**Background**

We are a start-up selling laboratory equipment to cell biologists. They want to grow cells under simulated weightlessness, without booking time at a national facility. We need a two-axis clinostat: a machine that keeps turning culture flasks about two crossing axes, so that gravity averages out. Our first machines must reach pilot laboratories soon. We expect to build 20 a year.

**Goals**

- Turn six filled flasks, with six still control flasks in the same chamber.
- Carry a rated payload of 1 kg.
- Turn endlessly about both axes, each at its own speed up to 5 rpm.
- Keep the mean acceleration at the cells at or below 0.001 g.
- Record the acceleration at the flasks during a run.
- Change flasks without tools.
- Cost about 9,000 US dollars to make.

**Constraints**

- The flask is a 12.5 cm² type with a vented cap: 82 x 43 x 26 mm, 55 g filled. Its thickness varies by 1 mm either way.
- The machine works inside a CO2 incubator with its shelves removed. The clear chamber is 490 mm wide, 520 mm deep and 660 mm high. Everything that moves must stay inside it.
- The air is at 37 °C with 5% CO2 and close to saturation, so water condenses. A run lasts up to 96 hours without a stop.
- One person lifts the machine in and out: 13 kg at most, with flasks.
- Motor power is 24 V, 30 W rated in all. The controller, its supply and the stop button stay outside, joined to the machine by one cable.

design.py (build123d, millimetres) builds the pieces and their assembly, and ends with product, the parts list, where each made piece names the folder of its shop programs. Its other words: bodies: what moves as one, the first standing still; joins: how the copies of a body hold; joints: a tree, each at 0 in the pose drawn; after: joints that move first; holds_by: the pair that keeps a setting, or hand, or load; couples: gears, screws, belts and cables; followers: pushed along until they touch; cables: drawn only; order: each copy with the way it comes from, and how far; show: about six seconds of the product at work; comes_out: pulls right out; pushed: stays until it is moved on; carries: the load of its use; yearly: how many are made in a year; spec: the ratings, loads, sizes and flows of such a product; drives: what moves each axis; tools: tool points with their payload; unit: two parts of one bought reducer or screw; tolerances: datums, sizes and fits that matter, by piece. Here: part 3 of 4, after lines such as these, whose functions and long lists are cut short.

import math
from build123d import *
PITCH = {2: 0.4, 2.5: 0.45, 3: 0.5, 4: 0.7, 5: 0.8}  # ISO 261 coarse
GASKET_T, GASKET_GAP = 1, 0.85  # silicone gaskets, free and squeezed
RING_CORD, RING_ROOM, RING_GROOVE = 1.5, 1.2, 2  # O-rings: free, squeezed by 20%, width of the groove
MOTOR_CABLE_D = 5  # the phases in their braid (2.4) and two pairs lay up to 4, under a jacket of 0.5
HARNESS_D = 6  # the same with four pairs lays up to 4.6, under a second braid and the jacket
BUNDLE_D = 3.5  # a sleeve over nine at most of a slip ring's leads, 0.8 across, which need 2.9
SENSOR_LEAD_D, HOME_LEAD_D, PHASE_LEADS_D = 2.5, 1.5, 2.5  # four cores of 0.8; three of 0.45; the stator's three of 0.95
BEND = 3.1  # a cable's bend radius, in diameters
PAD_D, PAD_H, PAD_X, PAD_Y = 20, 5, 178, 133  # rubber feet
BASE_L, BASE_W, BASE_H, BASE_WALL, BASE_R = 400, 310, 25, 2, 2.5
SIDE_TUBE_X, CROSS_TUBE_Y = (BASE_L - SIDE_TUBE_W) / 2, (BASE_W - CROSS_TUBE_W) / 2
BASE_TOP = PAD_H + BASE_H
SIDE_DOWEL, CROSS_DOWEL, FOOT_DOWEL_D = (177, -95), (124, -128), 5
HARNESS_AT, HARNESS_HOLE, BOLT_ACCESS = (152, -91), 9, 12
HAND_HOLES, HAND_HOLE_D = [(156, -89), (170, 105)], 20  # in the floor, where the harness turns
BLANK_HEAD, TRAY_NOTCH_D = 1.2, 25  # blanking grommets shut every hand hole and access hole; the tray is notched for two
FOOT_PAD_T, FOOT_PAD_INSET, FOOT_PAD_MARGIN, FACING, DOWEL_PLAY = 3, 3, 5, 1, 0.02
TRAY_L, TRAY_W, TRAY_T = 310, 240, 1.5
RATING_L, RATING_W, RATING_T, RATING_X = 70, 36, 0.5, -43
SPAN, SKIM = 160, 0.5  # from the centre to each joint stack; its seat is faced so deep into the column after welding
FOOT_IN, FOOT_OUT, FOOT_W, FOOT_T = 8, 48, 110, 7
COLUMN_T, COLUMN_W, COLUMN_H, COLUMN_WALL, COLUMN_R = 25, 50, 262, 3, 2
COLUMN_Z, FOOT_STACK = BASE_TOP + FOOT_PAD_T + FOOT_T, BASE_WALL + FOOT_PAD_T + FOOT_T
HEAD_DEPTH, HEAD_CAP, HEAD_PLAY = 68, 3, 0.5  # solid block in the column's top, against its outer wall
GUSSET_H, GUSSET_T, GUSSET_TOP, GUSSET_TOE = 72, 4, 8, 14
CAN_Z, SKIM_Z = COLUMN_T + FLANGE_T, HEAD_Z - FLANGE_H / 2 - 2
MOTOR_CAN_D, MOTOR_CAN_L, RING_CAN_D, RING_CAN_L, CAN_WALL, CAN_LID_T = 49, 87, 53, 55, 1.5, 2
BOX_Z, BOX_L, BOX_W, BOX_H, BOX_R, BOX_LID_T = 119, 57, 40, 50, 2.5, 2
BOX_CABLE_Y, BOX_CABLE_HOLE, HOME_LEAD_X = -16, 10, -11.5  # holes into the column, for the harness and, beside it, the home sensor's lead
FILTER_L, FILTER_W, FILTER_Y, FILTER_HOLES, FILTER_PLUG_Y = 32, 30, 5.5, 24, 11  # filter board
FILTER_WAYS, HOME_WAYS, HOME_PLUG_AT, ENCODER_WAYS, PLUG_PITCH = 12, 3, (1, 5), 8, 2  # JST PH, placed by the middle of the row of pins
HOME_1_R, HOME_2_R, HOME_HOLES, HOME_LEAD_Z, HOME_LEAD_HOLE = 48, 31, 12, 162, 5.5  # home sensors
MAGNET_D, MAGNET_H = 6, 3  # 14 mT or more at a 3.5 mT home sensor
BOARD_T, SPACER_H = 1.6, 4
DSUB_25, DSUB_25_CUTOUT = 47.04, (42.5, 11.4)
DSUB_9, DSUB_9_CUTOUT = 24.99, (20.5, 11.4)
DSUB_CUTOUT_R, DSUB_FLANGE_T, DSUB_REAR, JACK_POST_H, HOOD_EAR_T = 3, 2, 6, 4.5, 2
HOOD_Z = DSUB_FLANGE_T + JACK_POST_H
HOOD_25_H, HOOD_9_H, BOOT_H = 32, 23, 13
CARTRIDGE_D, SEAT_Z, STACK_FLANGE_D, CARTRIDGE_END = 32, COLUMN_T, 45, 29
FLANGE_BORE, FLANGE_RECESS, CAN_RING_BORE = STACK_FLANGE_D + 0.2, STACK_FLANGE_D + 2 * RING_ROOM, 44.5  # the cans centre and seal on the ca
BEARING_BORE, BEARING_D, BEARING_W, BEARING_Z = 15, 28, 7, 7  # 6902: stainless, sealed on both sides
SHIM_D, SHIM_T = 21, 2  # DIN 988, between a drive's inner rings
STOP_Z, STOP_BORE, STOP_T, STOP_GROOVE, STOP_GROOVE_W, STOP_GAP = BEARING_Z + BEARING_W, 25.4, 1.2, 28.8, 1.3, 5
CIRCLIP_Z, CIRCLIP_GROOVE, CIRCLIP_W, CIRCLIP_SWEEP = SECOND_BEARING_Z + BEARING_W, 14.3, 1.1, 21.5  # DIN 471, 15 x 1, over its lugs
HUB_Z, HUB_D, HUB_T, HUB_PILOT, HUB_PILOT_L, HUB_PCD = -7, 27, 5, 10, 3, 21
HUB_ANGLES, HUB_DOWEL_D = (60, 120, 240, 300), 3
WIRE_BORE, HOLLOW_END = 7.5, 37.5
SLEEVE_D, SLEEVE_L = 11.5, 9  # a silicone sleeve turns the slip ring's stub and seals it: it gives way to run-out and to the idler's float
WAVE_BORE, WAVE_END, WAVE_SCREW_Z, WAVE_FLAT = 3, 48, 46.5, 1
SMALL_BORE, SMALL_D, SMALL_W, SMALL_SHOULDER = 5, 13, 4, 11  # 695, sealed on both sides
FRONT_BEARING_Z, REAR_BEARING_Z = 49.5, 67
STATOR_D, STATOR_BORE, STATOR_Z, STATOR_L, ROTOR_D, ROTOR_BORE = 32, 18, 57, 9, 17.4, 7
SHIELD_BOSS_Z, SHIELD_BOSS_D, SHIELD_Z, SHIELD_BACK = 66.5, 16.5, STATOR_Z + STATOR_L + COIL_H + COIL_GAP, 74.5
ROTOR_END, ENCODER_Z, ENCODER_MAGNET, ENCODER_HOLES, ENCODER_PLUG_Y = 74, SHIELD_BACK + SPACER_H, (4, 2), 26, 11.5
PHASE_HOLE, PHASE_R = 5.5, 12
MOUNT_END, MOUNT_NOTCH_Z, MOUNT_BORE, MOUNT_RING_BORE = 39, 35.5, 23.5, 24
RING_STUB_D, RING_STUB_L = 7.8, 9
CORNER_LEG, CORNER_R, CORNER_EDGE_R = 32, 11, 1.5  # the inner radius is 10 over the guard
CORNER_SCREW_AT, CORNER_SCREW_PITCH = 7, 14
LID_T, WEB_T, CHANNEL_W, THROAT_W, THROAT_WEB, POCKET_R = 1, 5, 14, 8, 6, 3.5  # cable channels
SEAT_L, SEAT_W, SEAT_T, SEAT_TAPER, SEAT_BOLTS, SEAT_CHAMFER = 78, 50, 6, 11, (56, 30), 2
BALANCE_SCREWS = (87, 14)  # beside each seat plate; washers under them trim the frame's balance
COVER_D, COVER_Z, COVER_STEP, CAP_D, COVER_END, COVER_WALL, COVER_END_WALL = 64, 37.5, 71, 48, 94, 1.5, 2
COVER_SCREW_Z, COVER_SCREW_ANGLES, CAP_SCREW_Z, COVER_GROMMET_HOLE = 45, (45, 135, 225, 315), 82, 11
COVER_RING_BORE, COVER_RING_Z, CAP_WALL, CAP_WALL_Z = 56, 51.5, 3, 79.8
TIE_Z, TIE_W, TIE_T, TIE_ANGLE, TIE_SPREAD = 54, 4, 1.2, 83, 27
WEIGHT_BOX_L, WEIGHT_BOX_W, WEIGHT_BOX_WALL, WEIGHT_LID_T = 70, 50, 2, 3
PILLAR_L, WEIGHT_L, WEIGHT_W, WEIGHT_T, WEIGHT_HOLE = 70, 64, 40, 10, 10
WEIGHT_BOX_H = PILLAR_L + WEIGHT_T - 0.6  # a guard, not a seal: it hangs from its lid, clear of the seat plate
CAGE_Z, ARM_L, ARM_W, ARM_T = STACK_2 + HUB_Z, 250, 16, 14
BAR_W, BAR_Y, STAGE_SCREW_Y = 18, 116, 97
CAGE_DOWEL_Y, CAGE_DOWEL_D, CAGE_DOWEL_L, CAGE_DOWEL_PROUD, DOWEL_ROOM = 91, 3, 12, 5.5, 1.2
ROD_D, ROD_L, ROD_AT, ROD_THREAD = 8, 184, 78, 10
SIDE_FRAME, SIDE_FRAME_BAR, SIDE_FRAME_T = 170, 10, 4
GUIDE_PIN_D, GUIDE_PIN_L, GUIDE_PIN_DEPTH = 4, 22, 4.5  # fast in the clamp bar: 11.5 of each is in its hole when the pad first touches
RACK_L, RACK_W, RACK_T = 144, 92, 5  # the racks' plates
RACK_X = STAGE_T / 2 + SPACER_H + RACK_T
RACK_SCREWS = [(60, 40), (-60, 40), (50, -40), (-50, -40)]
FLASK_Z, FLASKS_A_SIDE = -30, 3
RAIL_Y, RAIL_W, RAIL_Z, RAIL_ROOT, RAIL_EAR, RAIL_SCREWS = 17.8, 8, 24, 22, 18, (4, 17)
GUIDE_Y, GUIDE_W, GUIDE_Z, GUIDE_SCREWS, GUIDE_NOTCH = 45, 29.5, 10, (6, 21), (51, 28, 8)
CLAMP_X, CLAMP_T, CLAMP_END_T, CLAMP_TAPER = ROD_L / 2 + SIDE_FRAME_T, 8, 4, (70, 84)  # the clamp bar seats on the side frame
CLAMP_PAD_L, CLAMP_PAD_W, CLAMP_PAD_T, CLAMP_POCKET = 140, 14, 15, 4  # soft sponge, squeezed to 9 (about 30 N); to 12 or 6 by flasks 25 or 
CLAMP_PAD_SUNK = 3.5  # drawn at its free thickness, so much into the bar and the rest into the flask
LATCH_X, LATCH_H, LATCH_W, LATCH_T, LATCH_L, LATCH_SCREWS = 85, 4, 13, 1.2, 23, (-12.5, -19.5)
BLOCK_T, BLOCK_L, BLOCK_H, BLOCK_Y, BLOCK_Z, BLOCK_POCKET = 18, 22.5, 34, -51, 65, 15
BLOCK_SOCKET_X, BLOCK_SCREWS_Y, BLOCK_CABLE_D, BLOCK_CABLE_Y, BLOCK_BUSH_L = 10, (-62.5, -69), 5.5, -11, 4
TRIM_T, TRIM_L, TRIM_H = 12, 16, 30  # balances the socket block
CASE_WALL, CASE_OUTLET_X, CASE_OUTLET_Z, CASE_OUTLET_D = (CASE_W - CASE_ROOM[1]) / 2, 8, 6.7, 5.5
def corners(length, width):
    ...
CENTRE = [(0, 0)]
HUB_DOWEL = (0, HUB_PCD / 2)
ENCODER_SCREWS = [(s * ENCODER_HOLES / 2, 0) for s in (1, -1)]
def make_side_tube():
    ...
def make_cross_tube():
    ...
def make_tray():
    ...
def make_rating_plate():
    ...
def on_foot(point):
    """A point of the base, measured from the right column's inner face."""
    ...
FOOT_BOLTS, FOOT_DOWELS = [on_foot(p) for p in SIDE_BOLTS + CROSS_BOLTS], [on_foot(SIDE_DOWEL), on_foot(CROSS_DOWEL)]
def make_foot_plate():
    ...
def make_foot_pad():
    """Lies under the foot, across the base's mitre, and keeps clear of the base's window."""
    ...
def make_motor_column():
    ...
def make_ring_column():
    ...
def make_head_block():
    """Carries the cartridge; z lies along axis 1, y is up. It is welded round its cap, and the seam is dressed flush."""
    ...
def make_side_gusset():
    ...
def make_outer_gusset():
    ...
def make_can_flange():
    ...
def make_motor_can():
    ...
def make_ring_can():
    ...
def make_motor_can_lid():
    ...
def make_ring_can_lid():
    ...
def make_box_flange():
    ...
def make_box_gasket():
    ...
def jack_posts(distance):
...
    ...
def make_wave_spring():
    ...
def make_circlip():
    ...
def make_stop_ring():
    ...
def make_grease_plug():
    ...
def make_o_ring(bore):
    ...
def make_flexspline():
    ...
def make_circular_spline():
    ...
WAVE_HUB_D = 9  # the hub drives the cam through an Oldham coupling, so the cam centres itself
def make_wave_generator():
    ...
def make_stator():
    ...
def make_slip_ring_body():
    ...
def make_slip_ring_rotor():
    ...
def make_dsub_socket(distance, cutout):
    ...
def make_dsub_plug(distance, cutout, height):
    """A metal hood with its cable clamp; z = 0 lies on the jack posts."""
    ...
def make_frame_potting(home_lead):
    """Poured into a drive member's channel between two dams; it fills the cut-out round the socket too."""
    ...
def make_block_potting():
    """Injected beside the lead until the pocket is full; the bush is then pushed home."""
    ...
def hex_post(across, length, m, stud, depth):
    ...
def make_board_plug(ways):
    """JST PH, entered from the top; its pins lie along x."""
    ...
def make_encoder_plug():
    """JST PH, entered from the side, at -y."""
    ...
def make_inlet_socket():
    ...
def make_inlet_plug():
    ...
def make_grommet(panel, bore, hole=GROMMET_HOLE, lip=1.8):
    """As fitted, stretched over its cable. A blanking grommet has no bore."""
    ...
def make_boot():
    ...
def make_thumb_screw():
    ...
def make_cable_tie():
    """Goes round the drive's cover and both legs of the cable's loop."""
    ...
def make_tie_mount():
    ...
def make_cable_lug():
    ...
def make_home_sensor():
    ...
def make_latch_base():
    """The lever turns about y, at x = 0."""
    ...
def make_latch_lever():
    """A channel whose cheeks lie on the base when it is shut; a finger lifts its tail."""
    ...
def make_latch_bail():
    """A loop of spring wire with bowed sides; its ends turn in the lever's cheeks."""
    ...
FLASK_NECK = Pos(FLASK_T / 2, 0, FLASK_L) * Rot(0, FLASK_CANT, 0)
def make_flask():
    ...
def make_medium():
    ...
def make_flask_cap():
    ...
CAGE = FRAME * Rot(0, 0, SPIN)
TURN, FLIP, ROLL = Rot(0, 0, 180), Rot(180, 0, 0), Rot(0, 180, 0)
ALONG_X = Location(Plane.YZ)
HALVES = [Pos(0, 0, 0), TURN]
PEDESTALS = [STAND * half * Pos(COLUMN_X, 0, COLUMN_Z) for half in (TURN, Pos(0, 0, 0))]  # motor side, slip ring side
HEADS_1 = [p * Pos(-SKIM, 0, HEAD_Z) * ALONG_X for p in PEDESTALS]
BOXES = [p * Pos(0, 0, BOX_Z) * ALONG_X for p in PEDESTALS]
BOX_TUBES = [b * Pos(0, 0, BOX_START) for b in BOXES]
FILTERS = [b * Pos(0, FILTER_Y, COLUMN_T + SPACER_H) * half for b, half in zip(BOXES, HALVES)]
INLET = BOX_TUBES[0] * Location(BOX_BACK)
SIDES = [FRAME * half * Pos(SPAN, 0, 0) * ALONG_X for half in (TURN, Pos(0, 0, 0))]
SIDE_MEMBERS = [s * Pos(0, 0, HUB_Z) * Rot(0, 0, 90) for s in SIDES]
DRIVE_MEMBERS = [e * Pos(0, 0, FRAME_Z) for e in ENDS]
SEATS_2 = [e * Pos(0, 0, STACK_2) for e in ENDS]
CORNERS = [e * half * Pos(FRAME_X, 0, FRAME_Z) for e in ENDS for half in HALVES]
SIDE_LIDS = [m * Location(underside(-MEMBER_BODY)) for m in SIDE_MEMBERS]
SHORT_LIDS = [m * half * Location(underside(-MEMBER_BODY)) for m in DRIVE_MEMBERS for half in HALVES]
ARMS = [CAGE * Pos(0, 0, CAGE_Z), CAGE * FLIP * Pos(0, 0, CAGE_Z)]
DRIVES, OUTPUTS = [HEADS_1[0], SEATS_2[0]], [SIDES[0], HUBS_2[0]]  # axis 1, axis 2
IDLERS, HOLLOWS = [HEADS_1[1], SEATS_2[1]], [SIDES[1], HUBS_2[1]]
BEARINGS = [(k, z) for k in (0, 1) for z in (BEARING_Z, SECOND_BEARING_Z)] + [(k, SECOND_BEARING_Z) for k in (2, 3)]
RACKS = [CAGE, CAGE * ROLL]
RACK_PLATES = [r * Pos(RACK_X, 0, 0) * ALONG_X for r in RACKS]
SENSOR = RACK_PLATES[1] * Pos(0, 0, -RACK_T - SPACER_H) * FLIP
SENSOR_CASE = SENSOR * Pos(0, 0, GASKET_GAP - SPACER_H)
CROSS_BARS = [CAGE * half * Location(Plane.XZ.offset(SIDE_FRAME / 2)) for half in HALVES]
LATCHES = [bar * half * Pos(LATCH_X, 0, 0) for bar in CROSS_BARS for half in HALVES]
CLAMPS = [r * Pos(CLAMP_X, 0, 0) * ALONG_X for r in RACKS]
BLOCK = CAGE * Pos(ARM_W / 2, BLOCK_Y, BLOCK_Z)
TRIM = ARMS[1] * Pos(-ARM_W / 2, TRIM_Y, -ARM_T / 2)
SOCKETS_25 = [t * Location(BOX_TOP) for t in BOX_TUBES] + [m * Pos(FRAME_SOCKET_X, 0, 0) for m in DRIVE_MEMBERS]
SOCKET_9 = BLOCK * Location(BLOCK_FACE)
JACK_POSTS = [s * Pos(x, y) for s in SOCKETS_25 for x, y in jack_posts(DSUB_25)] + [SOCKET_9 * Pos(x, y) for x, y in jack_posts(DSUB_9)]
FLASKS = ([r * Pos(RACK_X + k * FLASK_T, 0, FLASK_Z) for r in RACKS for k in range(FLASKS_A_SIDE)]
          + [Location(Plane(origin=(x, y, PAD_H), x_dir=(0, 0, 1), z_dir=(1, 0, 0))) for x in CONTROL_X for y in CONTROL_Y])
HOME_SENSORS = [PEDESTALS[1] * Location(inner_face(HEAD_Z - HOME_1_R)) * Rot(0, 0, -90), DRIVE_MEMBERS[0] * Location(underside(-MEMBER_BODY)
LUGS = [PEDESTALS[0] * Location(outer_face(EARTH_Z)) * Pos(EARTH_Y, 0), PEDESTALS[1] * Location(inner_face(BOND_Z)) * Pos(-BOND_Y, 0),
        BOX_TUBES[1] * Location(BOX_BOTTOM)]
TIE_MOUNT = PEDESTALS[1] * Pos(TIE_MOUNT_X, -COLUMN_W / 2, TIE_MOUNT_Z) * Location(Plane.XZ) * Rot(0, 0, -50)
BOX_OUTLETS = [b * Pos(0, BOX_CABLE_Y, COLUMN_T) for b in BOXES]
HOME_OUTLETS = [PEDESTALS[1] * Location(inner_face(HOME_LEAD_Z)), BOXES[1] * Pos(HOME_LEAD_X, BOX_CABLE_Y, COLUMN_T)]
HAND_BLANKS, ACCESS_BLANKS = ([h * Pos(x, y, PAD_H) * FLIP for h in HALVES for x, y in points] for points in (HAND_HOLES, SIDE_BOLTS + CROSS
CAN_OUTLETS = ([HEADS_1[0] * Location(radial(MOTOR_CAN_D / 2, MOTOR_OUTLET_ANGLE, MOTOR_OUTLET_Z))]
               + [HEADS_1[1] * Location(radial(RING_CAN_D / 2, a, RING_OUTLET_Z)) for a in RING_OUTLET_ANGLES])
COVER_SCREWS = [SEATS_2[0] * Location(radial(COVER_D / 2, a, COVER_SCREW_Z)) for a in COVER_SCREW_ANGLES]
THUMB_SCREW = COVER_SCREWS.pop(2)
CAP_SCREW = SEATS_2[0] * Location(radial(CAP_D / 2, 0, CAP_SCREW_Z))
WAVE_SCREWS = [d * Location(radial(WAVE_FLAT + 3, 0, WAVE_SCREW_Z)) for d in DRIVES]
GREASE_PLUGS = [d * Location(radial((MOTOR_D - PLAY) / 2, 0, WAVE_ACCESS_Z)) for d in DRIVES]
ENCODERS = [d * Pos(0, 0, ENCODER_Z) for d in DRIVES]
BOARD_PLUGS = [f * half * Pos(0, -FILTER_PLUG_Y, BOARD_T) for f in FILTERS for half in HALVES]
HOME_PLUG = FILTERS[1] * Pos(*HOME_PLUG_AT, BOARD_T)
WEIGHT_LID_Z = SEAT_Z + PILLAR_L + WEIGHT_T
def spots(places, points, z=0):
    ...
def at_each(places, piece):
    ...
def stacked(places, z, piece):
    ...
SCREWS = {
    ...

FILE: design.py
    "Lid screw": ("ISO7380", 2.5, 6, spots(SIDE_LIDS, SIDE_LID_HOLES, LID_T) + spots(SHORT_LIDS, SHORT_LID_HOLES, LID_T) + spots(SHORT_LIDS, GUARD_HOLES, 2 * LID_T)),
    "Balance screw": ("ISO7380", 3, 6, spots(DRIVE_MEMBERS, corners(*BALANCE_SCREWS))),
    "Corner screw": ("ISO7380", 3, 10, spots([c * Location(f) for c in CORNERS for f in CORNER_FACES],
                                            [(CORNER_LEG - CORNER_SCREW_AT, s * CORNER_SCREW_PITCH / 2) for s in (1, -1)])),
    "Seat screw": ("ISO4762", 4, 14, spots(DRIVE_MEMBERS[:1], corners(*SEAT_BOLTS), SEAT_T) + spots(DRIVE_MEMBERS[1:], corners(*SEAT_BOLTS)[2:], SEAT_T)),
    "Cover screw": ("ISO7380", 3, 5, COVER_SCREWS),
    "Port screw": ("ISO7380", 3, 4, [CAP_SCREW]),
    "Weight screw": ("ISO7380", 4, 20, spots(SEATS_2[1:], PILLARS, WEIGHT_LID_Z + WEIGHT_LID_T)),
    "Plug screw": ("ISO4762", 3, 5, spots(JACK_POSTS, CENTRE, HOOD_Z + HOOD_EAR_T)),
    "Cage hub screw": ("ISO4762", 3, 16, [p * FLIP for p in spots(ARMS, both_ends(HUB_PCD / 2), 3 - ARM_T)]),
    "Bar screw": ("ISO4762", 5, 20, spots(ARMS, both_ends(BAR_Y), -5)),
    "Stage screw": ("ISO4762", 4, 20, spots(ARMS, both_ends(STAGE_SCREW_Y), -4)),
    "Rod screw": ("ISO4762", 4, 12, spots([r * ALONG_X for r in RACKS], corners(2 * ROD_AT, 2 * ROD_AT), ROD_L / 2 + SIDE_FRAME_T)),
    "Flare screw": ("ISO4762", 3, 12, spots([r * ALONG_X for r in RACKS], FLARE_HOLES, CLAMP_X)),
    "Cross bar screw": ("ISO4762", 3, 16, spots(CROSS_BARS, CROSS_SCREWS)),
    "Latch screw": ("ISO7380", 3, 6, spots(LATCHES, [(x, 0) for x in LATCH_SCREWS], LATCH_T)),
    "Rack screw": ("ISO4762", 3, 16, spots(RACK_PLATES, RACK_SCREWS)),
    "Rail screw": ("ISO7380", 3, 12, [p * FLIP for p in spots(RACK_PLATES, PLASTIC_SCREWS, -RACK_T)]),
    "Block screw": ("ISO4762", 3, 25, spots([ARMS[0] * Location(arm_side(-ARM_T / 2))], [(y, 0) for y in BLOCK_SCREWS_Y], BLOCK_T)),
    "Trim screw": ("ISO4762", 3, 20, [p * FLIP for p in spots([TRIM * ALONG_X], [(y - TRIM_Y, 0) for y in BLOCK_SCREWS_Y], -TRIM_T)]),
}


def screws(name):
    *size, places = SCREWS[name]
    return at_each(places, make_screw(*size))


if __name__ == "__main__":
    upright = Location(Plane.XZ)
    assembly = Compound(children=[
        *at_each([h * Pos(SIDE_TUBE_X, 0, PAD_H + BASE_H / 2) for h in HALVES], make_side_tube()),  # Side tube
        *at_each([h * Pos(0, -CROSS_TUBE_Y, PAD_H + BASE_H / 2) for h in HALVES], make_cross_tube()),  # Cross tube
        *at_each(HAND_BLANKS, make_grommet(BASE_WALL, 0, HAND_HOLE_D, BLANK_HEAD)),  # Hand hole plug
        *at_each(ACCESS_BLANKS, make_grommet(BASE_WALL, 0, BOLT_ACCESS, BLANK_HEAD)),  # Access plug
        Pos(0, 0, PAD_H - TRAY_T) * make_tray(),  # Tray-1
        Pos(RATING_X, CROSS_TUBE_Y, BASE_TOP) * make_rating_plate(),  # Rating plate-1
        *at_each([Pos(x, y, PAD_H) for x, y in corners(2 * PAD_X, 2 * PAD_Y)], make_round((0, -PAD_H), (16.8, -PAD_H), (PAD_D, 0), (0, 0))),  # Rubber foot
        *stacked(PEDESTALS, -FOOT_T - FOOT_PAD_T, make_foot_pad()),  # Foot pad
        *stacked(PEDESTALS, -FOOT_T, make_foot_plate()),  # Foot plate

        *at_each(spots(PEDESTALS, FOOT_DOWELS, -FOOT_STACK), make_ring(0, FOOT_DOWEL_D, FOOT_STACK, 0.5)),  # Foot dowel
        PEDESTALS[0] * make_motor_column(),  # Motor column-1
        PEDESTALS[1] * make_ring_column(),  # Ring column-1
        *stacked(HEADS_1, (COLUMN_T + HEAD_PLAY) / 2 + SKIM, make_head_block()),  # Head block
        *at_each([p * Pos(COLUMN_R + GUSSET_T / 2, s * COLUMN_W / 2) * Rot(0, 0, s * 90) * upright for p in PEDESTALS for s in (1, -1)], make_side_gusset()),  # Side gusset
        *at_each([p * Pos(COLUMN_T, s * (COLUMN_W / 2 - COLUMN_R - GUSSET_T / 2)) * upright for p in PEDESTALS for s in (1, -1)], make_outer_gusset()),  # Outer gusset
        *stacked(HEADS_1, COLUMN_T + RING_GROOVE / 2, make_o_ring(CAN_RING_BORE)),  # Can O-ring
        *stacked(HEADS_1, COLUMN_T, make_can_flange()),  # Can flange
        HEADS_1[0] * Pos(0, 0, CAN_Z) * make_motor_can(),  # Motor can-1
        HEADS_1[0] * Pos(0, 0, CAN_Z + MOTOR_CAN_L) * make_motor_can_lid(),  # Motor can lid-1
        HEADS_1[1] * Pos(0, 0, CAN_Z) * make_ring_can(),  # Ring can-1
        HEADS_1[1] * Pos(0, 0, CAN_Z + RING_CAN_L) * make_ring_can_lid(),  # Ring can lid-1
        CAN_OUTLETS[0] * make_grommet(2, MOTOR_CABLE_D),  # Motor grommet-1
        *at_each(CAN_OUTLETS[1:], make_grommet(2, BUNDLE_D)),  # Ring grommet
        *stacked(BOXES, COLUMN_T + GASKET_GAP - GASKET_T, make_box_gasket()),  # Box gasket
        *stacked(BOXES, COLUMN_T + GASKET_GAP, make_box_flange()),  # Box flange
        BOX_TUBES[0] * make_supply_box(),  # Supply box-1
        BOX_TUBES[1] * make_ring_box(),  # Ring box-1
        *stacked(BOX_TUBES, BOX_L, make_box_lid()),  # Box lid
        *at_each(BOX_OUTLETS, make_grommet(COLUMN_WALL, HARNESS_D, BOX_CABLE_HOLE, 1)),  # Harness grommet
        *at_each(spots(PEDESTALS, [on_foot(HARNESS_AT)], -FOOT_STACK), make_ring(7, HARNESS_HOLE, FOOT_STACK, 0.3)),  # Harness bush
        *at_each(HOME_OUTLETS, make_grommet(COLUMN_WALL, HOME_LEAD_D, HOME_LEAD_HOLE, 1)),  # Lead grommet
        *at_each(FILTERS, make_filter_board()),  # Filter board
        *at_each(BOARD_PLUGS, make_board_plug(FILTER_WAYS)),  # Board plug
        HOME_PLUG * make_board_plug(HOME_WAYS),  # Home plug-1
        INLET * make_inlet_socket(),  # Supply socket-1
        INLET * make_inlet_plug(),  # Supply plug-1
        *at_each(LUGS, make_cable_lug()),  # Cable lug
        TIE_MOUNT * make_tie_mount(),  # Tie mount-1
        *at_each(HOME_SENSORS, make_home_sensor()),  # Home sensor
        *at_each([SIDE_MEMBERS[1] * Pos(-HOME_1_R, 0, -MAGNET_H), ARMS[0] * Pos(0, HOME_2_R, -MAGNET_H)], make_ring(0, MAGNET_D, MAGNET_H, 0.2)),  # Home magnet

        *at_each(DRIVES + IDLERS, make_cartridge()),  # Cartridge
        *at_each(DRIVES + IDLERS, make_lip_seal()),  # Lip seal
        *at_each([(DRIVES + IDLERS)[k] * Pos(0, 0, z) for k, z in BEARINGS], make_bearing_outer()),  # Bearing outer
        *at_each([(OUTPUTS + HOLLOWS)[k] * Pos(0, 0, z) for k, z in BEARINGS], make_ring(BEARING_BORE, 19.2, BEARING_W, 0.3)),  # Bearing inner
        *stacked(OUTPUTS, BEARING_Z + BEARING_W, make_ring(BEARING_BORE + 0.1, SHIM_D, SHIM_T)),  # Shim ring
        *stacked(DRIVES, STOP_Z + STOP_GROOVE_W - STOP_T, make_stop_ring()),  # Stop ring
        *stacked(DRIVES, CIRCLIP_Z, make_wave_spring()),  # Wave spring
        *at_each(OUTPUTS, make_output_shaft()),  # Output shaft
        *at_each(HOLLOWS, make_hollow_shaft()),  # Hollow shaft
        *stacked(OUTPUTS + HOLLOWS, CIRCLIP_Z, make_circlip()),  # Circlip
        *at_each(spots(OUTPUTS + HOLLOWS, [HUB_DOWEL], HUB_Z - 3.5), make_ring(0, HUB_DOWEL_D, 8, 0.3)),  # Hub dowel
        *at_each(DRIVES, make_gear_housing()),  # Gear housing
        *at_each(OUTPUTS, make_flexspline()),  # Flexspline
        *at_each(DRIVES, make_circular_spline()),  # Circular spline
        *at_each(DRIVES, make_wave_generator()),  # Wave generator
        *at_each(WAVE_SCREWS, make_set_screw(2, 3)),  # Wave set screw
        *at_each(DRIVES, make_motor_housing()),  # Motor housing
        *at_each(GREASE_PLUGS, make_grease_plug()),  # Grease plug
        *stacked(DRIVES, STATOR_Z, make_stator()),  # Stator
        *stacked(DRIVES, STATOR_Z, make_ring(ROTOR_BORE, ROTOR_D, STATOR_L, 0.3)),  # Rotor
        *at_each(DRIVES, make_rotor_shaft()),  # Rotor shaft
        *at_each([d * Pos(0, 0, z) for d in DRIVES for z in (FRONT_BEARING_Z, REAR_BEARING_Z)], make_ring(8, SMALL_D, SMALL_W, 0.3)),  # Rotor bearing outer
        *at_each([d * Pos(0, 0, z) for d in DRIVES for z in (FRONT_BEARING_Z, REAR_BEARING_Z)], make_ring(SMALL_BORE, 7.6, SMALL_W, 0.2)),  # Rotor bearing inner
        *stacked(DRIVES, ROTOR_END, make_ring(0, *ENCODER_MAGNET, 0.2)),  # Encoder magnet
        *at_each(DRIVES, make_end_shield()),  # End shield
        *at_each(spots(DRIVES, [(0, -PHASE_R)], SHIELD_Z), make_ring(3.5, PHASE_HOLE, SHIELD_BACK - SHIELD_Z, 0.3)),  # Phase bush
        *at_each(ENCODERS, make_encoder_board()),  # Encoder board
        *at_each(spots(ENCODERS, [(0, ENCODER_PLUG_Y)], BOARD_T), make_encoder_plug()),  # Encoder plug
        *at_each(IDLERS, make_ring_mount()),  # Ring mount
        *stacked(IDLERS, MOUNT_END, make_slip_ring_body()),  # Slip ring body
        *stacked(HOLLOWS, MOUNT_END, make_slip_ring_rotor()),  # Slip ring rotor
        *stacked(HOLLOWS, HOLLOW_END - SLEEVE_L, make_ring(RING_STUB_D, SLEEVE_D, SLEEVE_L, 0.3)),  # Stub sleeve
        *stacked(IDLERS, MOUNT_END - RING_ROOM / 2, make_o_ring(MOUNT_RING_BORE)),  # Mount O-ring

        *at_each(SIDE_MEMBERS, make_side_member()),  # Side member
        *at_each(DRIVE_MEMBERS, make_drive_member()),  # Drive member
        *at_each(CORNERS, make_frame_corner()),  # Frame corner
        *at_each(CORNERS, make_corner_guard()),  # Corner guard
        *at_each(SIDE_LIDS, make_side_lid()),  # Side lid
        *at_each(SHORT_LIDS, make_short_lid()),  # Short lid
        *at_each(DRIVE_MEMBERS, make_seat_plate()),  # Seat plate
        SEATS_2[0] * make_cover_base(),  # Cover base-1
        SEATS_2[0] * Pos(0, 0, COVER_RING_Z) * make_o_ring(COVER_RING_BORE),  # Cover O-ring-1
        SEATS_2[0] * make_drive_cover(),  # Drive cover-1
        SEATS_2[0] * Pos(0, 0, COVER_END) * make_grommet(COVER_END_WALL, MOTOR_CABLE_D, COVER_GROMMET_HOLE),  # Cover grommet-1
        THUMB_SCREW * make_thumb_screw(),  # Thumb screw-1
        SEATS_2[0] * Pos(0, 0, TIE_Z) * Rot(0, 0, TIE_ANGLE) * make_cable_tie(),  # Cable tie-1
        *at_each(spots(SEATS_2[1:], PILLARS, SEAT_Z), hex_post(7, PILLAR_L, 4, 12, 10)),  # Pillar
        SEATS_2[1] * Pos(0, 0, SEAT_Z + PILLAR_L) * make_counterweight(),  # Counterweight-1
        SEATS_2[1] * Pos(0, 0, SEAT_Z + PILLAR_L) * make_ring(6, WEIGHT_HOLE, WEIGHT_T - 1, 0.3),  # Weight bush-1
        SEATS_2[1] * Pos(0, 0, WEIGHT_LID_Z - WEIGHT_BOX_H) * make_weight_box(),  # Weight box-1
        SEATS_2[1] * Pos(0, 0, WEIGHT_LID_Z) * make_weight_lid(),  # Weight lid-1
        SEATS_2[1] * Pos(0, 0, WEIGHT_LID_Z + WEIGHT_LID_T) * make_grommet(WEIGHT_LID_T, MOTOR_CABLE_D),  # Lid grommet-1
        *at_each(SOCKETS_25, make_dsub_socket(DSUB_25, DSUB_25_CUTOUT)),  # Socket
        DRIVE_MEMBERS[0] * make_frame_potting(True),  # Drive potting-1
        DRIVE_MEMBERS[1] * make_frame_potting(False),  # Idler potting-1
        *stacked(SOCKETS_25, HOOD_Z, make_dsub_plug(DSUB_25, DSUB_25_CUTOUT, HOOD_25_H)),  # Plug
        *stacked(SOCKETS_25[2:], HOOD_Z + HOOD_25_H, make_boot()),  # Boot
        *stacked(JACK_POSTS, DSUB_FLANGE_T, hex_post(4.75, JACK_POST_H, 3, 6, 3.8)),  # Jack post

        *at_each(ARMS, make_cage_arm()),  # Cage arm
        ARMS[1] * Pos(0, 0, -ARM_T) * make_ring(6, HUB_PILOT, ARM_T - HUB_PILOT_L, 0.3),  # Arm bush-1
        *at_each(spots([CAGE], both_ends(BAR_Y)), make_cage_bar()),  # Cage bar
        *at_each(spots([CAGE * ALONG_X], corners(2 * ROD_AT, 2 * ROD_AT)), make_tie_rod()),  # Tie rod
        *at_each(spots(ARMS, both_ends(ROD_AT)), make_set_screw(3, 3)),  # Rod set screw
        *stacked([r * ALONG_X for r in RACKS], ROD_L / 2, make_side_frame()),  # Side frame
        CAGE * ALONG_X * make_stage(),  # Stage-1
        *at_each(spots(ARMS, both_ends(CAGE_DOWEL_Y), CAGE_DOWEL_PROUD - CAGE_DOWEL_L - ARM_T), make_ring(0, CAGE_DOWEL_D, CAGE_DOWEL_L, 0.3)),  # Cage dowel
        *at_each(CROSS_BARS, make_cross_bar()),  # Cross bar
        *at_each(spots(CLAMPS, GUIDE_PINS, GUIDE_PIN_DEPTH - GUIDE_PIN_L), make_ring(0, GUIDE_PIN_D, GUIDE_PIN_L, 0.4)),  # Guide pin
        *at_each(RACK_PLATES, make_rack_plate()),  # Rack plate
        *at_each(spots(RACK_PLATES, RACK_SCREWS, -RACK_T - SPACER_H) + spots([SENSOR], SENSOR_SCREWS, -SPACER_H)
                 + spots(FILTERS, jack_posts(FILTER_HOLES), -SPACER_H) + spots(ENCODERS, ENCODER_SCREWS, -SPACER_H), make_ring(3.2, 6, SPACER_H)),  # Spacer
        *at_each([r * Pos(RACK_X, s * RAIL_Y, RAIL_Z) * Rot(90 - s * 90, 0, 0) for r in RACKS for s in (1, -1)], make_shoulder_rail()),  # Shoulder rail
        *at_each([r * Pos(RACK_X, s * GUIDE_Y, GUIDE_Z) * Rot(90 - s * 90, 0, 0) for r in RACKS for s in (1, -1)], make_side_guide()),  # Side guide
        *at_each([r * Pos(RACK_X, 0, FLASK_Z) for r in RACKS], make_flask_shoe()),  # Flask shoe
        *at_each(CLAMPS, make_clamp_bar()),  # Clamp bar
        *stacked(CLAMPS, CLAMP_POCKET + CLAMP_PAD_SUNK - CLAMP_PAD_T, make_clamp_pad()),  # Clamp pad
        *at_each(LATCHES, make_latch_base()),  # Latch base
        *at_each(LATCHES, make_latch_lever()),  # Latch lever
        *at_each(LATCHES, make_latch_bail()),  # Latch bail
        SENSOR * make_sensor_board(),  # Sensor board-1
        SENSOR_CASE * Pos(0, 0, -GASKET_T) * make_sensor_gasket(),  # Sensor gasket-1
        SENSOR_CASE * make_sensor_case(),  # Sensor case-1
        SENSOR_CASE * Location(CASE_OUTLET) * make_grommet(CASE_WALL, SENSOR_LEAD_D, CASE_OUTLET_D, 1),  # Case grommet-1
        BLOCK * make_socket_block(),  # Socket block-1
        BLOCK * Pos(0, BLOCK_CABLE_Y, 0) * ALONG_X * make_ring(SENSOR_LEAD_D, BLOCK_CABLE_D, BLOCK_BUSH_L, 0.3),  # Block bush-1
        BLOCK * make_block_potting(),  # Block potting-1
        SOCKET_9 * make_dsub_socket(DSUB_9, DSUB_9_CUTOUT),  # Cage socket-1
        SOCKET_9 * Pos(0, 0, HOOD_Z) * make_dsub_plug(DSUB_9, DSUB_9_CUTOUT, HOOD_9_H),  # Cage plug-1
        TRIM * make_trim_weight(),  # Trim weight-1
        *at_each(FLASKS, make_flask()),  # Flask
        *at_each(FLASKS, make_medium()),  # Medium
        *at_each([f * FLASK_NECK for f in FLASKS], make_flask_cap()),  # Flask cap

        *screws("Foot screw"),  # Foot screw
        *screws("Tray screw"),  # Tray screw
        *screws("Can screw"),  # Can screw
        *screws("Box screw"),  # Box screw
        *screws("Board screw"),  # Board screw
        *screws("Case screw"),  # Case screw
        *screws("Inlet screw"),  # Inlet screw
        *screws("Earth screw"),  # Earth screw
        *screws("Home screw"),  # Home screw
        *screws("Head screw"),  # Head screw
        *screws("Cartridge screw"),  # Cartridge screw
        *screws("Unit screw"),  # Unit screw
        *screws("Long unit screw"),  # Long unit screw
        *screws("Flexspline screw"),  # Flexspline screw
        *screws("Spline screw"),  # Spline screw
        *screws("Shield screw"),  # Shield screw
        *screws("Slip ring screw"),  # Slip ring screw
        *screws("Frame hub screw"),  # Frame hub screw
        *screws("Lid screw"),  # Lid screw
        *screws("Balance screw"),  # Balance screw
        *screws("Corner screw"),  # Corner screw
        *screws("Seat screw"),  # Seat screw
        *screws("Cover screw"),  # Cover screw
        *screws("Port screw"),  # Port screw
        *screws("Weight screw"),  # Weight screw
        *screws("Plug screw"),  # Plug screw
        *screws("Cage hub screw"),  # Cage hub screw
        *screws("Bar screw"),  # Bar screw
        *screws("Stage screw"),  # Stage screw
        *screws("Rod screw"),  # Rod screw
        *screws("Flare screw"),  # Flare screw
        *screws("Cross bar screw"),  # Cross bar screw
        *screws("Latch screw"),  # Latch screw
        *screws("Rack screw"),  # Rack screw
        *screws("Rail screw"),  # Rail screw
        *screws("Block screw"),  # Block screw
        *screws("Trim screw"),  # Trim screw
    ])


# ---- Product
OUT, IN = (0, 0, 1), (0, 0, -1)
WORLD = Pos(0, 0, 0)


def point(place, *p):
    return [round(v, 3) for v in (place * Pos(*p)).position]


def way(place, direction):
    return [round(v, 5) for v in (place * Pos(*direction)).position - place.position]


def copies(name, first, last=None):
    return [f"{name}-{k}" for k in range(first, (last or first) + 1)]


def nth(name, group, size=1):
    """The copies in the given one (from 0) of equal sets."""
    return copies(name, group * size + 1, (group + 1) * size)


def put(names, place=WORLD, direction=OUT, travel=40):
    return {"put": [names] if isinstance(names, str) else names, "from": way(place, direction), "travel": travel}


def put_by(names, place, *moves):
    """By several moves, given from its place outward."""
    return {"put": names, "path": [way(place, move) for move in moves]}


def each(names, places, direction=OUT, travel=40):
    return [put(name, place, direction, travel) for name, place in zip(names, places)]


def drive_in(name, first, last=None):
    """One step for screws that lie side by side."""
    _, _, length, places = SCREWS[name]
    return put(copies(name, first, last), places[first - 1], OUT, length + 10)


def group(name, *steps):
    return {"group": name, "steps": list(steps)}


def start(name):
    return {"put": [name]}


def poured(name):
    return {"put": [name], "in_place": "poured"}


def on(place, *points):
    return [Vector(point(place, *p)) for p in points]


def cable(d, finish, body, bends):
    """A cable along straight runs, with each corner rounded to a little over three diameters."""
    through = [(bends[0], bends[1] - bends[0])]
    for a, b, c in zip(bends, bends[1:], bends[2:]):
        before, after = (b - a).normalized(), (c - b).normalized()
        half = math.radians(before.get_angle(after)) / 2
        reach, middle = BEND * d * math.tan(half), b + (after - before).normalized() * BEND * d * (1 / math.cos(half) - 1)
        through += [(b - before * reach, before), (middle, before + after), (b + after * reach, after)]
    through.append((bends[-1], bends[-1] - bends[-2]))
    return {"d": d, "finish": finish, "through": [[body, [round(v, 2) for v in p], [round(v, 4) for v in t.normalized()]] for p, t in through]}


def thread(male, d, z0, z1, pitch=None):
    return {"male": male, "d": d, "pitch": pitch or PITCH[d], "from": [0, 0, z0], "to": [0, 0, z1]}


ALUMINIUM, SHEET, STEEL, BAR = "aluminium 6061-T6", "aluminium 5052-H32", "stainless steel 304", "stainless steel 303"
BRIGHT, SATIN, GOLD, BLACK, WHITE, GREY = "stainless steel", "aluminium", "brass", "black rubber", "#ecead8 plastic", "#8c9494 plastic"
MADE = {
    (STEEL, BRIGHT): ["Side tube", "Cross tube", "Tray", "Rating plate", "Can flange", "Motor can", "Motor can lid", "Ring can", "Ring can lid", "Box flange",
                      "Supply box", "Ring box", "Box lid", "Counterweight", "Trim weight", "Foot pad"],
    (BAR, BRIGHT): ["Cartridge", "Output shaft", "Hollow shaft", "Rotor shaft", "Drive cover", "Tie rod"],
    (ALUMINIUM, SATIN): ["Foot plate", "Motor column", "Ring column", "Head block", "Side gusset", "Outer gusset", "Gear housing", "Motor housing", "End shield",
                         "Ring mount", "Side member", "Drive member", "Frame corner", "Seat plate", "Cover base", "Weight box", "Weight lid", "Cage arm", "Cage bar",
                         "Side frame", "Stage", "Cross bar", "Rack plate", "Socket block", "Clamp bar", "Sensor case"],
    (SHEET, SATIN): ["Side lid", "Short lid", "Corner guard"],
    ("acetal (POM)", GREY): ["Shoulder rail", "Side guide", "Flask shoe"],
    ("silicone", "grey rubber"): ["Box gasket", "Sensor gasket"],
    ("foam", BLACK): ["Clamp pad"],
    ("FR4", "green plastic"): ["Encoder board", "Filter board", "Sensor board"],
}
GEAR_SCREWS = ("Flexspline screw", "Spline screw")  # class 12.9, so that friction carries the peak torque; the others are A2-70
GEAR = "strain wave reducer set, size 8, 100:1, with Oldham hub, 2.4 N m rated, 4.8 peak, packed with 1.2 g of SK-2 grease"
MOTOR = "frameless brushless motor 32 x 9, 24 V 15 W, 35 mN m rated, 80 peak"
SLIP_RING = "sealed capsule slip ring 22 x 26 with flange, 12 circuits of 2 A, gold contacts"
LATCH = "stainless over-centre draw latch, 40 mm, with spring-wire bail"
RESIN = "two-part epoxy potting resin"
FLASK = "culture flask 12.5 cm2 with vented cap, filled"


def bought(name, material, finish, grams, **more):
    return {"bought": name, "material": material, "finish": finish, "grams": grams, **more}


PIECES = {
    **{name: {"folder": name.lower().replace(" ", "_"), "material": material, "finish": finish} for (material, finish), names in MADE.items() for name in names},
    **{name: {"bought": f"{standard} M{m}x{length}", "finish": "blackened steel" if name in GEAR_SCREWS else BRIGHT} for name, (standard, m, length, _) in SCREWS.items()},
    **{name: {"bought": size, "finish": BRIGHT} for name, size in {
        "Wave set screw": "ISO4026 M2x3", "Rod set screw": "ISO4026 M3x3", "Foot dowel": "ISO2338 5x12", "Guide pin": "ISO2338 4x22", "Cage dowel": "ISO2338 3x12",
        "Rotor bearing outer": "BEARING 695", "Rotor bearing inner": "BEARING 695"}.items()},
    **{name: {"bought": "BEARING 6902", "material": "stainless steel", "finish": BRIGHT} for name in ("Bearing outer", "Bearing inner")},  # S6902-2RS
    "Hub dowel": bought("half-length grooved pin ISO 8745 3 x 8", "stainless steel", BRIGHT, 0.4),  # the grooves that make it grip are not drawn
    "Shim ring": bought("shim ring DIN 988 15 x 21 x 2", "stainless steel", BRIGHT, 2.6),
    "Stop ring": bought("snap ring SB 28 for a bore, 1.2 thick", "stainless spring steel 301", BRIGHT, 1.3, flexible=True),
    "Grease plug": bought("sealing plug for a 4.5 mm hole", "rubber FKM", BLACK, 0.1),
    "Hand hole plug": bought("blanking grommet 20 x 2", "silicone", BLACK, 1.7),
    "Access plug": bought("blanking grommet 12 x 2", "silicone", BLACK, 0.7),
    **{name: bought(RESIN, "epoxy resin", "black plastic", grams) for name, grams in (("Drive potting", 8), ("Idler potting", 8), ("Block potting", 3))},
    "Wave spring": bought("bearing preload wave spring for a 28 mm bore, 65 N at 2 mm", "stainless spring steel 301", BRIGHT, 0.6, flexible=True),
    "Stub sleeve": bought("soft silicone tube 8 x 12, 8 long", "silicone", "grey rubber", 0.6),  # drawn as squeezed between stub and shaft
    "Home magnet": {"bought": "MAGNET 6x3", "finish": "nickel"},
    "Encoder magnet": bought("diametrically magnetised disc magnet 4 x 2", "steel", "nickel", 0.2),
    "Can O-ring": {"bought": "ORING 44.5x1.5", "material": "rubber FKM"},
    "Rubber foot": {"bought": "FOOT 20x5"},
    "Cover O-ring": {"bought": "ORING 56x1.5", "material": "rubber FKM"},
    "Mount O-ring": {"bought": "ORING 24x1.5", "material": "rubber FKM"},
    "Lip seal": bought("radial shaft seal 17 x 25 x 4", "rubber FKM", BLACK, 2),  # seals and cable bushes are drawn as pressed in
    "Circlip": bought("circlip DIN 471 15 x 1", "stainless spring steel 301", BRIGHT, 0.8, flexible=True),
    "Flexspline": bought(GEAR, "steel", "steel", 5),
    "Circular spline": bought(GEAR, "steel", "steel", 12),
    "Wave generator": bought(GEAR, "steel", "steel", 9, threads=[{"male": False, "d": 2, "pitch": PITCH[2], "from": [WAVE_HUB_D / 2, 0, WAVE_SCREW_Z],
                                                               "to": [WAVE_BORE / 2, 0, WAVE_SCREW_Z]}]),
    "Stator": bought(MOTOR, "steel", "copper", 30),
    "Rotor": bought(MOTOR, "steel", "blackened steel", 13),
    "Slip ring body": bought(SLIP_RING, "PC", "black plastic", 18),
    "Slip ring rotor": bought(SLIP_RING, "PC", "black plastic", 5),
    "Home sensor": bought("potted Hall switch 17 x 8, 5 V, 3.5 mT, open collector", "PBT-GF30", "black plastic", 1.5),
    "Socket": bought("sealed D-sub socket, 25 ways of 5 A", "steel", GOLD, 12),
    # A plug's solder cups are potted in its hood with the same resin; the hood is drawn solid
    "Plug": bought("D-sub plug in a metal hood, 25 ways of 5 A", "steel", GOLD, 35),
    "Cage socket": bought("sealed D-sub socket, 9 ways of 5 A", "steel", GOLD, 7),
    "Cage plug": bought("D-sub plug in a metal hood, 9 ways of 5 A", "steel", GOLD, 18),
    "Jack post": bought("D-sub jack post M3", "brass", GOLD, 0.8, threads=[thread(True, 3, 0, -6), thread(False, 3, JACK_POST_H, JACK_POST_H - 3.8)]),
    "Boot": bought("cable boot for a D-sub hood", "rubber EPDM", BLACK, 1.5),
    "Board plug": bought("JST PH header with keyed plug, 12 ways of 2 A", "PA6", WHITE, 1.4),
    "Home plug": bought("JST PH header with keyed plug, 3 ways of 2 A", "PA6", WHITE, 0.4),
    "Encoder plug": bought("JST PH side-entry header with keyed plug, 8 ways of 2 A", "PA6", WHITE, 1),
    "Supply socket": bought("sealed round flange socket, 19 ways of 3 A, keyed", "aluminium", SATIN, 20, threads=[thread(True, 20, 13, 4, 1)]),
    "Supply plug": bought("round cable plug with coupling nut, 19 ways of 3 A, keyed", "aluminium", SATIN, 35, threads=[thread(False, 20, 5, 13, 1)]),
    "Motor grommet": bought("sealing grommet 8 x 2 for a 5 mm cable", "silicone", BLACK, 0.4),
    "Ring grommet": bought("sealing grommet 8 x 2 for a 3.5 mm cable", "silicone", BLACK, 0.4),
    "Cover grommet": bought("sealing grommet 11 x 2 for a 5 mm cable", "silicone", BLACK, 0.6),
    "Lid grommet": bought("sealing grommet 8 x 3 for a 5 mm cable", "silicone", BLACK, 0.4),
    "Harness grommet": bought("sealing grommet 10 x 3 for a 6 mm cable", "silicone", BLACK, 0.5),
    "Case grommet": bought("sealing grommet 5.5 x 3 for a 2.5 mm cable", "silicone", BLACK, 0.2),
    "Lead grommet": bought("sealing grommet 5.5 x 3 for a 1.5 mm cable", "silicone", BLACK, 0.2),
    "Harness bush": bought("cable bush 7 x 9 x 12", "silicone", BLACK, 0.3),
    "Weight bush": bought("cable bush 6 x 10 x 9", "silicone", BLACK, 0.4),
    "Block bush": bought("cable bush 2.5 x 5.5 x 4", "silicone", BLACK, 0.1),

    "Arm bush": bought("cable bush 6 x 10 x 11", "silicone", BLACK, 0.6),
    "Phase bush": bought("cable bush 3.5 x 5.5 x 5", "silicone", BLACK, 0.1),
    "Cable lug": bought("crimp ring terminal M3", "copper", "tin", 0.8),
    "Cable tie": bought("cable tie 4 x 250", "PA6", WHITE, 1.2, flexible=True),
    "Tie mount": bought("self-adhesive cable tie mount 14 x 14", "PA6", WHITE, 0.5),
    "Thumb screw": bought("thumb screw M3x5 with a knurled plastic head", "stainless steel", "black plastic", 2, threads=[thread(True, 3, 0, -5)]),
    "Pillar": bought("hexagon spacer M4x70, male and female", "stainless steel", BRIGHT, 23, threads=[thread(True, 4, 0, -12), thread(False, 4, PILLAR_L, PILLAR_L - 10)]),
    "Spacer": bought("round spacer 3.2 x 6 x 4", "stainless steel", BRIGHT, 0.6),
    "Latch base": bought(LATCH, "stainless steel", BRIGHT, 4),
    "Latch lever": bought(LATCH, "stainless steel", "chrome", 4),
    "Latch bail": bought(LATCH, "stainless spring steel 301", BRIGHT, 1, flexible=True),
    "Flask": bought(FLASK, "PS", "clear", 12, prop=True),
    "Medium": bought(FLASK, "water", "#c8606e plastic", 40, prop=True),
    "Flask cap": bought(FLASK, "HDPE", "#2b8ae0 plastic", 3, prop=True),
}


def shaft_parts(k):
    """What turns with shaft k: the drives are 0 and 1, the idlers 2 and 3."""
    own = (nth("Output shaft", k) + nth("Bearing inner", k, 2) + nth("Shim ring", k) + nth("Flexspline", k) + nth("Flexspline screw", k, 6) if k < 2
           else nth("Hollow shaft", k - 2) + nth("Bearing inner", k + 2) + nth("Slip ring rotor", k - 2) + nth("Stub sleeve", k - 2))
    return own + nth("Circlip", k) + nth("Hub dowel", k)


def rotor_parts(k):
    return [c for name in ("Rotor shaft", "Rotor", "Wave generator", "Wave set screw", "Encoder magnet") for c in nth(name, k)] + nth("Rotor bearing inner", k, 2)


def many(counts):
    """Copies from name: last, or name: (first, last)."""
    return [c for name, n in counts.items() for c in copies(name, *(n if isinstance(n, tuple) else (1, n)))]


BODIES = {
    "stand": copies("Side tube", 1, 2),
    "outer frame": shaft_parts(0) + shaft_parts(2) + many({
        "Side member": 2, "Drive member": 2, "Frame corner": 4, "Side lid": 2, "Short lid": 4, "Seat plate": 2, "Frame hub screw": 8, "Lid screw": 24, "Corner screw": 16,
        "Corner guard": 4, "Balance screw": 8, "Drive potting": 1, "Idler potting": 1, "Stop ring": (2, 2), "Grease plug": (2, 2),
        "Seat screw": 6, "Home magnet": 1, "Home sensor": (2, 2), "Home screw": (3, 4), "Cartridge screw": 6, "Bearing outer": (3, 4), "Gear housing": (2, 2),
        "Circular spline": (2, 2), "Motor housing": (2, 2), "Spline screw": (5, 8), "Stator": (2, 2), "Rotor bearing outer": (3, 4), "End shield": (2, 2), "Phase bush": (2, 2),
        "Wave spring": (2, 2), "Long unit screw": 3, "Encoder board": (2, 2), "Encoder plug": (2, 2), "Spacer": (17, 18), "Board screw": (9, 10), "Shield screw": (5, 8),
        "Ring mount": (2, 2), "Mount O-ring": (2, 2), "Slip ring body": (2, 2), "Slip ring screw": (4, 6), "Cover base": 1,
        "Cover O-ring": 1, "Drive cover": 1, "Cover grommet": 1, "Cover screw": 3, "Thumb screw": 1, "Port screw": 1, "Cable tie": 1, "Pillar": 2, "Counterweight": 1,
        "Weight bush": 1, "Weight box": 1, "Weight lid": 1, "Lid grommet": 1, "Weight screw": 2, "Socket": (3, 4), "Plug": (3, 4), "Boot": 2, "Jack post": (5, 8), "Plug screw": (5, 8)})
    + ["Cartridge-2", "Cartridge-4", "Lip seal-2", "Lip seal-4", "Bearing outer-6"],
    "cage": shaft_parts(1) + shaft_parts(3) + many({
        "Cage arm": 2, "Cage bar": 2, "Tie rod": 4, "Rod set screw": 4, "Side frame": 2, "Stage": 1, "Cross bar": 2, "Flare screw": 8, "Rack plate": 2, "Spacer": 10,
        "Shoulder rail": 4, "Side guide": 4, "Flask shoe": 2, "Latch base": 4, "Sensor board": 1, "Board screw": (5, 6), "Socket block": 1,
        "Sensor case": 1, "Sensor gasket": 1, "Case grommet": 1, "Case screw": 2,
        "Cage socket": 1, "Cage plug": 1, "Jack post": (9, 10), "Plug screw": (9, 10), "Trim weight": 1, "Home magnet": (2, 2), "Cage hub screw": 4, "Bar screw": 4,
        "Stage screw": 4, "Rod screw": 8, "Cross bar screw": 4, "Latch screw": 8, "Rack screw": 8, "Rail screw": 20, "Block screw": 2, "Trim screw": 2,
        "Arm bush": 1, "Block bush": 1, "Block potting": 1, "Cage dowel": 4, "Flask": 6, "Medium": 6, "Flask cap": 6}),
    **{f"rotor {k + 1}": rotor_parts(k) for k in (0, 1)},
    **{f"lever {k + 1}": nth("Latch lever", k) for k in range(4)},
    **{f"bail {k + 1}": nth("Latch bail", k) for k in range(4)},
    **{f"clamp {k + 1}": nth("Clamp bar", k) + nth("Clamp pad", k) + nth("Guide pin", k, 2) for k in (0, 1)},
}

COLUMNS, CANS, BOX_NAMES = ("Motor column-1", "Ring column-1"), ("Motor can", "Ring can"), ("Supply box-1", "Ring box-1")
CAN_GROMMETS, BOX_GROMMETS = ["Motor grommet-1", *copies("Ring grommet", 1, 2)], copies("Harness grommet", 1, 2)
BLANKS, POTTINGS = copies("Hand hole plug", 1, 4) + copies("Access plug", 1, 8), ["Drive potting-1", "Idler potting-1", "Block potting-1"]
SHAFTS = copies("Output shaft", 1, 2) + copies("Hollow shaft", 1, 2)
BOARDS = ["Filter board-1"] * 2 + ["Filter board-2"] * 3 + copies("Encoder board", 1, 2)


def joined(kind, *pairs):
    return [[a, b, kind] for these, those in pairs for a, b in zip(these, those)]


JOINS = (
    joined("weld",  # TIG
           (copies("Side tube", 1, 2) * 2, ["Cross tube-1", "Cross tube-2", "Cross tube-2", "Cross tube-1"]), (COLUMNS, copies("Foot plate", 1, 2)),
           (copies("Foot pad", 1, 2) * 2, ["Side tube-2", "Side tube-1", "Cross tube-2", "Cross tube-1"]),
           (COLUMNS, copies("Head block", 1, 2)), ([f"{c}-1" for c in CANS], copies("Can flange", 1, 2)), ([f"{c}-1" for c in CANS], [f"{c} lid-1" for c in CANS]),
           (BOX_NAMES, copies("Box flange", 1, 2)), (BOX_NAMES, copies("Box lid", 1, 2)), (["Weight box-1"], ["Weight lid-1"]),
           *[(nth(name, k, 2), [other] * 2) for k in (0, 1) for name in ("Side gusset", "Outer gusset") for other in (COLUMNS[k], f"Foot plate-{k + 1}")])
    + joined("press", (copies("Foot dowel", 1, 4), ["Foot plate-1"] * 2 + ["Foot plate-2"] * 2), (copies("Hub dowel", 1, 4), SHAFTS),
             (copies("Lip seal", 1, 4), copies("Cartridge", 1, 4)), (copies("Bearing inner", 1, 6), [SHAFTS[k] for k, _ in BEARINGS]),
             (copies("Rotor bearing inner", 1, 4), ["Rotor shaft-1"] * 2 + ["Rotor shaft-2"] * 2), (copies("Guide pin", 1, 4), ["Clamp bar-1"] * 2 + ["Clamp bar-2"] * 2),
             (copies("Cage dowel", 1, 4), ["Stage-1"] * 4),
             (copies("Stub sleeve", 1, 2) * 2, copies("Hollow shaft", 1, 2) + copies("Slip ring rotor", 1, 2)),
             (copies("Boot", 1, 2), copies("Plug", 3, 4)), (copies("Harness bush", 1, 2), copies("Foot plate", 1, 2)), (copies("Phase bush", 1, 2), copies("End shield", 1, 2)),
             (["Weight bush-1", "Arm bush-1", "Block bush-1"], ["Counterweight-1", "Cage arm-2", "Socket block-1"]))
    + joined("snap", (copies("Circlip", 1, 4), SHAFTS), (BOX_GROMMETS + copies("Lead grommet", 1, 2), [*COLUMNS, COLUMNS[1], COLUMNS[1]]),
             (copies("Stop ring", 1, 2), copies("Cartridge", 1, 2)), (copies("Grease plug", 1, 2), copies("Motor housing", 1, 2)),
             (BLANKS, [f"Side tube-{n}" for n in (1, 1, 2, 2)] + [f"{tube} tube-{n}" for n in (1, 2) for tube in ("Side", "Side", "Cross", "Cross")]),
             (CAN_GROMMETS + ["Cover grommet-1", "Lid grommet-1", "Case grommet-1"], ["Motor can-1", "Ring can-1", "Ring can-1", "Drive cover-1", "Weight lid-1", "Sensor case-1"]))
    + joined("glue", (copies("Rubber foot", 1, 4), ["Side tube-1", "Side tube-2"] * 2), (["Rating plate-1", "Tie mount-1"], ["Cross tube-2", "Ring column-1"]),
             (copies("Home magnet", 1, 2), ["Side member-2", "Cage arm-1"]), (copies("Encoder magnet", 1, 2), copies("Rotor shaft", 1, 2)),
             (POTTINGS * 2, ["Drive member-1", "Drive member-2", "Socket block-1", "Socket-3", "Socket-4", "Cage socket-1"]),
             (copies("Rotor", 1, 2), copies("Rotor shaft", 1, 2)), (copies("Stator", 1, 2), copies("Motor housing", 1, 2)), (copies("Clamp pad", 1, 2), copies("Clamp bar", 1, 2)))
    + joined("solder", (copies("Board plug", 1, 4) + ["Home plug-1"] + copies("Encoder plug", 1, 2), BOARDS))
    + joined("tie", (["Cable tie-1"], ["Drive cover-1"]))
    + joined("rests", (copies("Flask", 7, 12), ["Tray-1"] * 6))
)


def pedestal_steps(k):
    return [group(f"pedestal {k + 1}", start(f"Foot plate-{k + 1}"), put(COLUMNS[k]), put(nth("Side gusset", k, 2), travel=80), put(nth("Outer gusset", k, 2), travel=80),
                  put(nth("Head block", k), travel=80), put(nth("Foot dowel", k, 2) + nth("Harness bush", k), WORLD, IN, 20),
                  put(BOX_GROMMETS[k], BOX_OUTLETS[k], travel=15)),
            put(f"@pedestal {k + 1}"), drive_in("Foot screw", 4 * k + 1, 4 * k + 4)]


def cartridge_steps(k):
    """The drives are 0 and 1, the idlers 2 and 3."""
    place = (DRIVES + IDLERS)[k]
    bearings = [put([f"Bearing outer-{n + 1}", f"Bearing inner-{n + 1}"], place) for n, (owner, _) in enumerate(BEARINGS) if owner == k]
    if k < 2:
        bearings[1:1] = [put(nth("Stop ring", k), place), put(nth("Shim ring", k), place)]
    return [start(f"Cartridge-{k + 1}"), put(nth("Lip seal", k), place, IN, 15), put(SHAFTS[k], place, IN, 55), *bearings,
            put(nth("Circlip", k), place), put(nth("Hub dowel", k), place, IN, 15)]


def drive_steps(k):
    """A drive is built and run in on the bench, and goes in as one unit. The wave generator is set against the rotor shaft's shoulder, in plain view.
    The gear is greased before the motor goes on."""
    d, n = DRIVES[k], k + 1
    small = lambda i: [f"Rotor bearing outer-{2 * k + i}", f"Rotor bearing inner-{2 * k + i}"]
    shield_screws = [drive_in("Shield screw", 4 * k + i) for i in (1, 2, 3, 4)]
    motor = group(f"motor {n}", start(f"Motor housing-{n}"), put(f"Stator-{n}", d),
                  group(f"rotor {n}", start(f"Rotor shaft-{n}"), put(f"Rotor-{n}", d), put(small(1), d, IN), put(small(2), d), put(f"Encoder magnet-{n}", d)),
                  put(f"@rotor {n}", d), put(f"End shield-{n}", d), put(f"Phase bush-{n}", d), put(f"Wave generator-{n}", d, IN),
                  put(f"Wave set screw-{n}", WAVE_SCREWS[k], travel=25), put(f"Grease plug-{n}", GREASE_PLUGS[k], travel=10),
                  *([put("Cover base-1", d, travel=50)] if k else []), *shield_screws)
    return [group(f"drive {n}", *cartridge_steps(k), put(f"Wave spring-{n}", d), put(f"Gear housing-{n}", d), put(f"Flexspline-{n}", d),
                  drive_in("Flexspline screw", 6 * k + 1, 6 * k + 6), put(f"Circular spline-{n}", d), drive_in("Spline screw", 4 * k + 1, 4 * k + 4),
                  motor, put(f"@motor {n}", d), drive_in(("Unit screw", "Long unit screw")[k], 1, 3), put(nth("Spacer", k + 7, 2), d),
                  group(f"encoder {n}", start(f"Encoder board-{n}"), put(f"Encoder plug-{n}", d)), put(f"@encoder {n}", d), drive_in("Board screw", 2 * k + 7, 2 * k + 8)),
            put(f"@drive {n}", d, travel=60), drive_in(("Head screw", "Cartridge screw")[k], 1, 3)]


def idler_steps(k):
    """The slip ring's body finds its place from its stub before its screws are tightened."""
    i, n = IDLERS[k], k + 1
    return [group(f"idler {n}", *cartridge_steps(k + 2), put(f"Stub sleeve-{n}", i)), put(f"@idler {n}", i, travel=60), put(f"Ring mount-{n}", i),
            drive_in(("Head screw", "Cartridge screw")[k], 4, 6), put(f"Mount O-ring-{n}", i),
            put(nth("Slip ring body", k) + nth("Slip ring rotor", k), i), drive_in("Slip ring screw", 3 * k + 1, 3 * k + 3)]


def socket_steps(k):
    return [put(nth("Socket", k), SOCKETS_25[k], travel=20), put(nth("Jack post", k, 2), SOCKETS_25[k], travel=15)]


def plug_steps(k):
    hood = [group(f"plug {k + 1}", start(f"Plug-{k + 1}"), put(nth("Boot", k - 2), SOCKETS_25[k], travel=20))] if k > 1 else []
    return [*hood, put(f"@plug {k + 1}" if hood else f"Plug-{k + 1}", SOCKETS_25[k], travel=12), drive_in("Plug screw", 2 * k + 1, 2 * k + 2)]


def box_steps(k):
    b, n = BOXES[k], k + 1
    inlet = [put("Supply socket-1", INLET, travel=20), drive_in("Inlet screw", 1, 4)] if k == 0 else []
    return [group(f"filter {n}", start(f"Filter board-{n}"), put(nth("Board plug", k, 2) + ["Home plug-1"] * k, b)), put(nth("Spacer", k + 5, 2), b), put(f"@filter {n}", b),
            drive_in("Board screw", 2 * k + 1, 2 * k + 2), put(f"Box gasket-{n}", b),
            group(f"box {n}", start(f"Box flange-{n}"), put(BOX_NAMES[k], b), put(f"Box lid-{n}", b), *socket_steps(k), *inlet),
            put(f"@box {n}", b), drive_in("Box screw", 4 * k + 1, 4 * k + 4), *plug_steps(k)]


def can_steps(k):
    h, n = HEADS_1[k], k + 1
    grommets = each(CAN_GROMMETS, CAN_OUTLETS, travel=15)
    return [group(f"can {n}", start(f"Can flange-{n}"), put(f"{CANS[k]}-1", h), put(f"{CANS[k]} lid-1", h), *(grommets[1:] if k else grommets[:1])),
            put(f"Can O-ring-{n}", h, travel=80), put(f"@can {n}", h, travel=80), drive_in("Can screw", 4 * k + 1, 4 * k + 4)]


def side_member_steps(k):
    return [put(nth("Side member", k), SIDES[k], IN), drive_in("Frame hub screw", 4 * k + 1, 4 * k + 4), put(nth("Side lid", k), SIDES[k], IN),
            drive_in("Lid screw", 4 * k + 1, 4 * k + 4)]


def member_steps(k):
    """A plug gauge in the two bores lines the seat plate up while its screws are tightened. The socket's leads are soldered on and tested before it is potted."""
    m = DRIVE_MEMBERS[k]
    home = [] if k else [put("Home sensor-2", HOME_SENSORS[1]), drive_in("Home screw", 3, 4)]
    return [start(f"Drive member-{k + 1}"), put(nth("Seat plate", k), m), drive_in("Seat screw", *((5, 6) if k else (1, 4))), drive_in("Balance screw", 4 * k + 1, 4 * k + 4),
            *socket_steps(k + 2), *home, poured(POTTINGS[k]), put(nth("Short lid", k, 2), m, IN), drive_in("Lid screw", 9 + 4 * k, 12 + 4 * k)]


def rack_steps(k):
    r, n = RACK_PLATES[k], k + 1
    sensor = [put(copies("Spacer", 9, 10), SENSOR), put("Sensor board-1", SENSOR), drive_in("Board screw", 5, 6), put("Sensor gasket-1", SENSOR),
              group("case", start("Sensor case-1"), put("Case grommet-1", SENSOR_CASE * Location(CASE_OUTLET), travel=15)), put("@case", SENSOR),
              drive_in("Case screw", 1, 2)] if k else []
    return [group(f"rack {n}", start(f"Rack plate-{n}"), put(nth("Shoulder rail", k, 2) + nth("Side guide", k, 2) + nth("Flask shoe", k), r),
                  drive_in("Rail screw", 10 * k + 1, 10 * k + 10), *sensor),
            put(nth("Spacer", k, 4), r), put(f"@rack {n}", r), drive_in("Rack screw", 4 * k + 1, 4 * k + 4)]


def cross_bar_steps(k):
    return [put(nth("Cross bar", k), CROSS_BARS[k]), drive_in("Cross bar screw", 2 * k + 1, 2 * k + 2)]
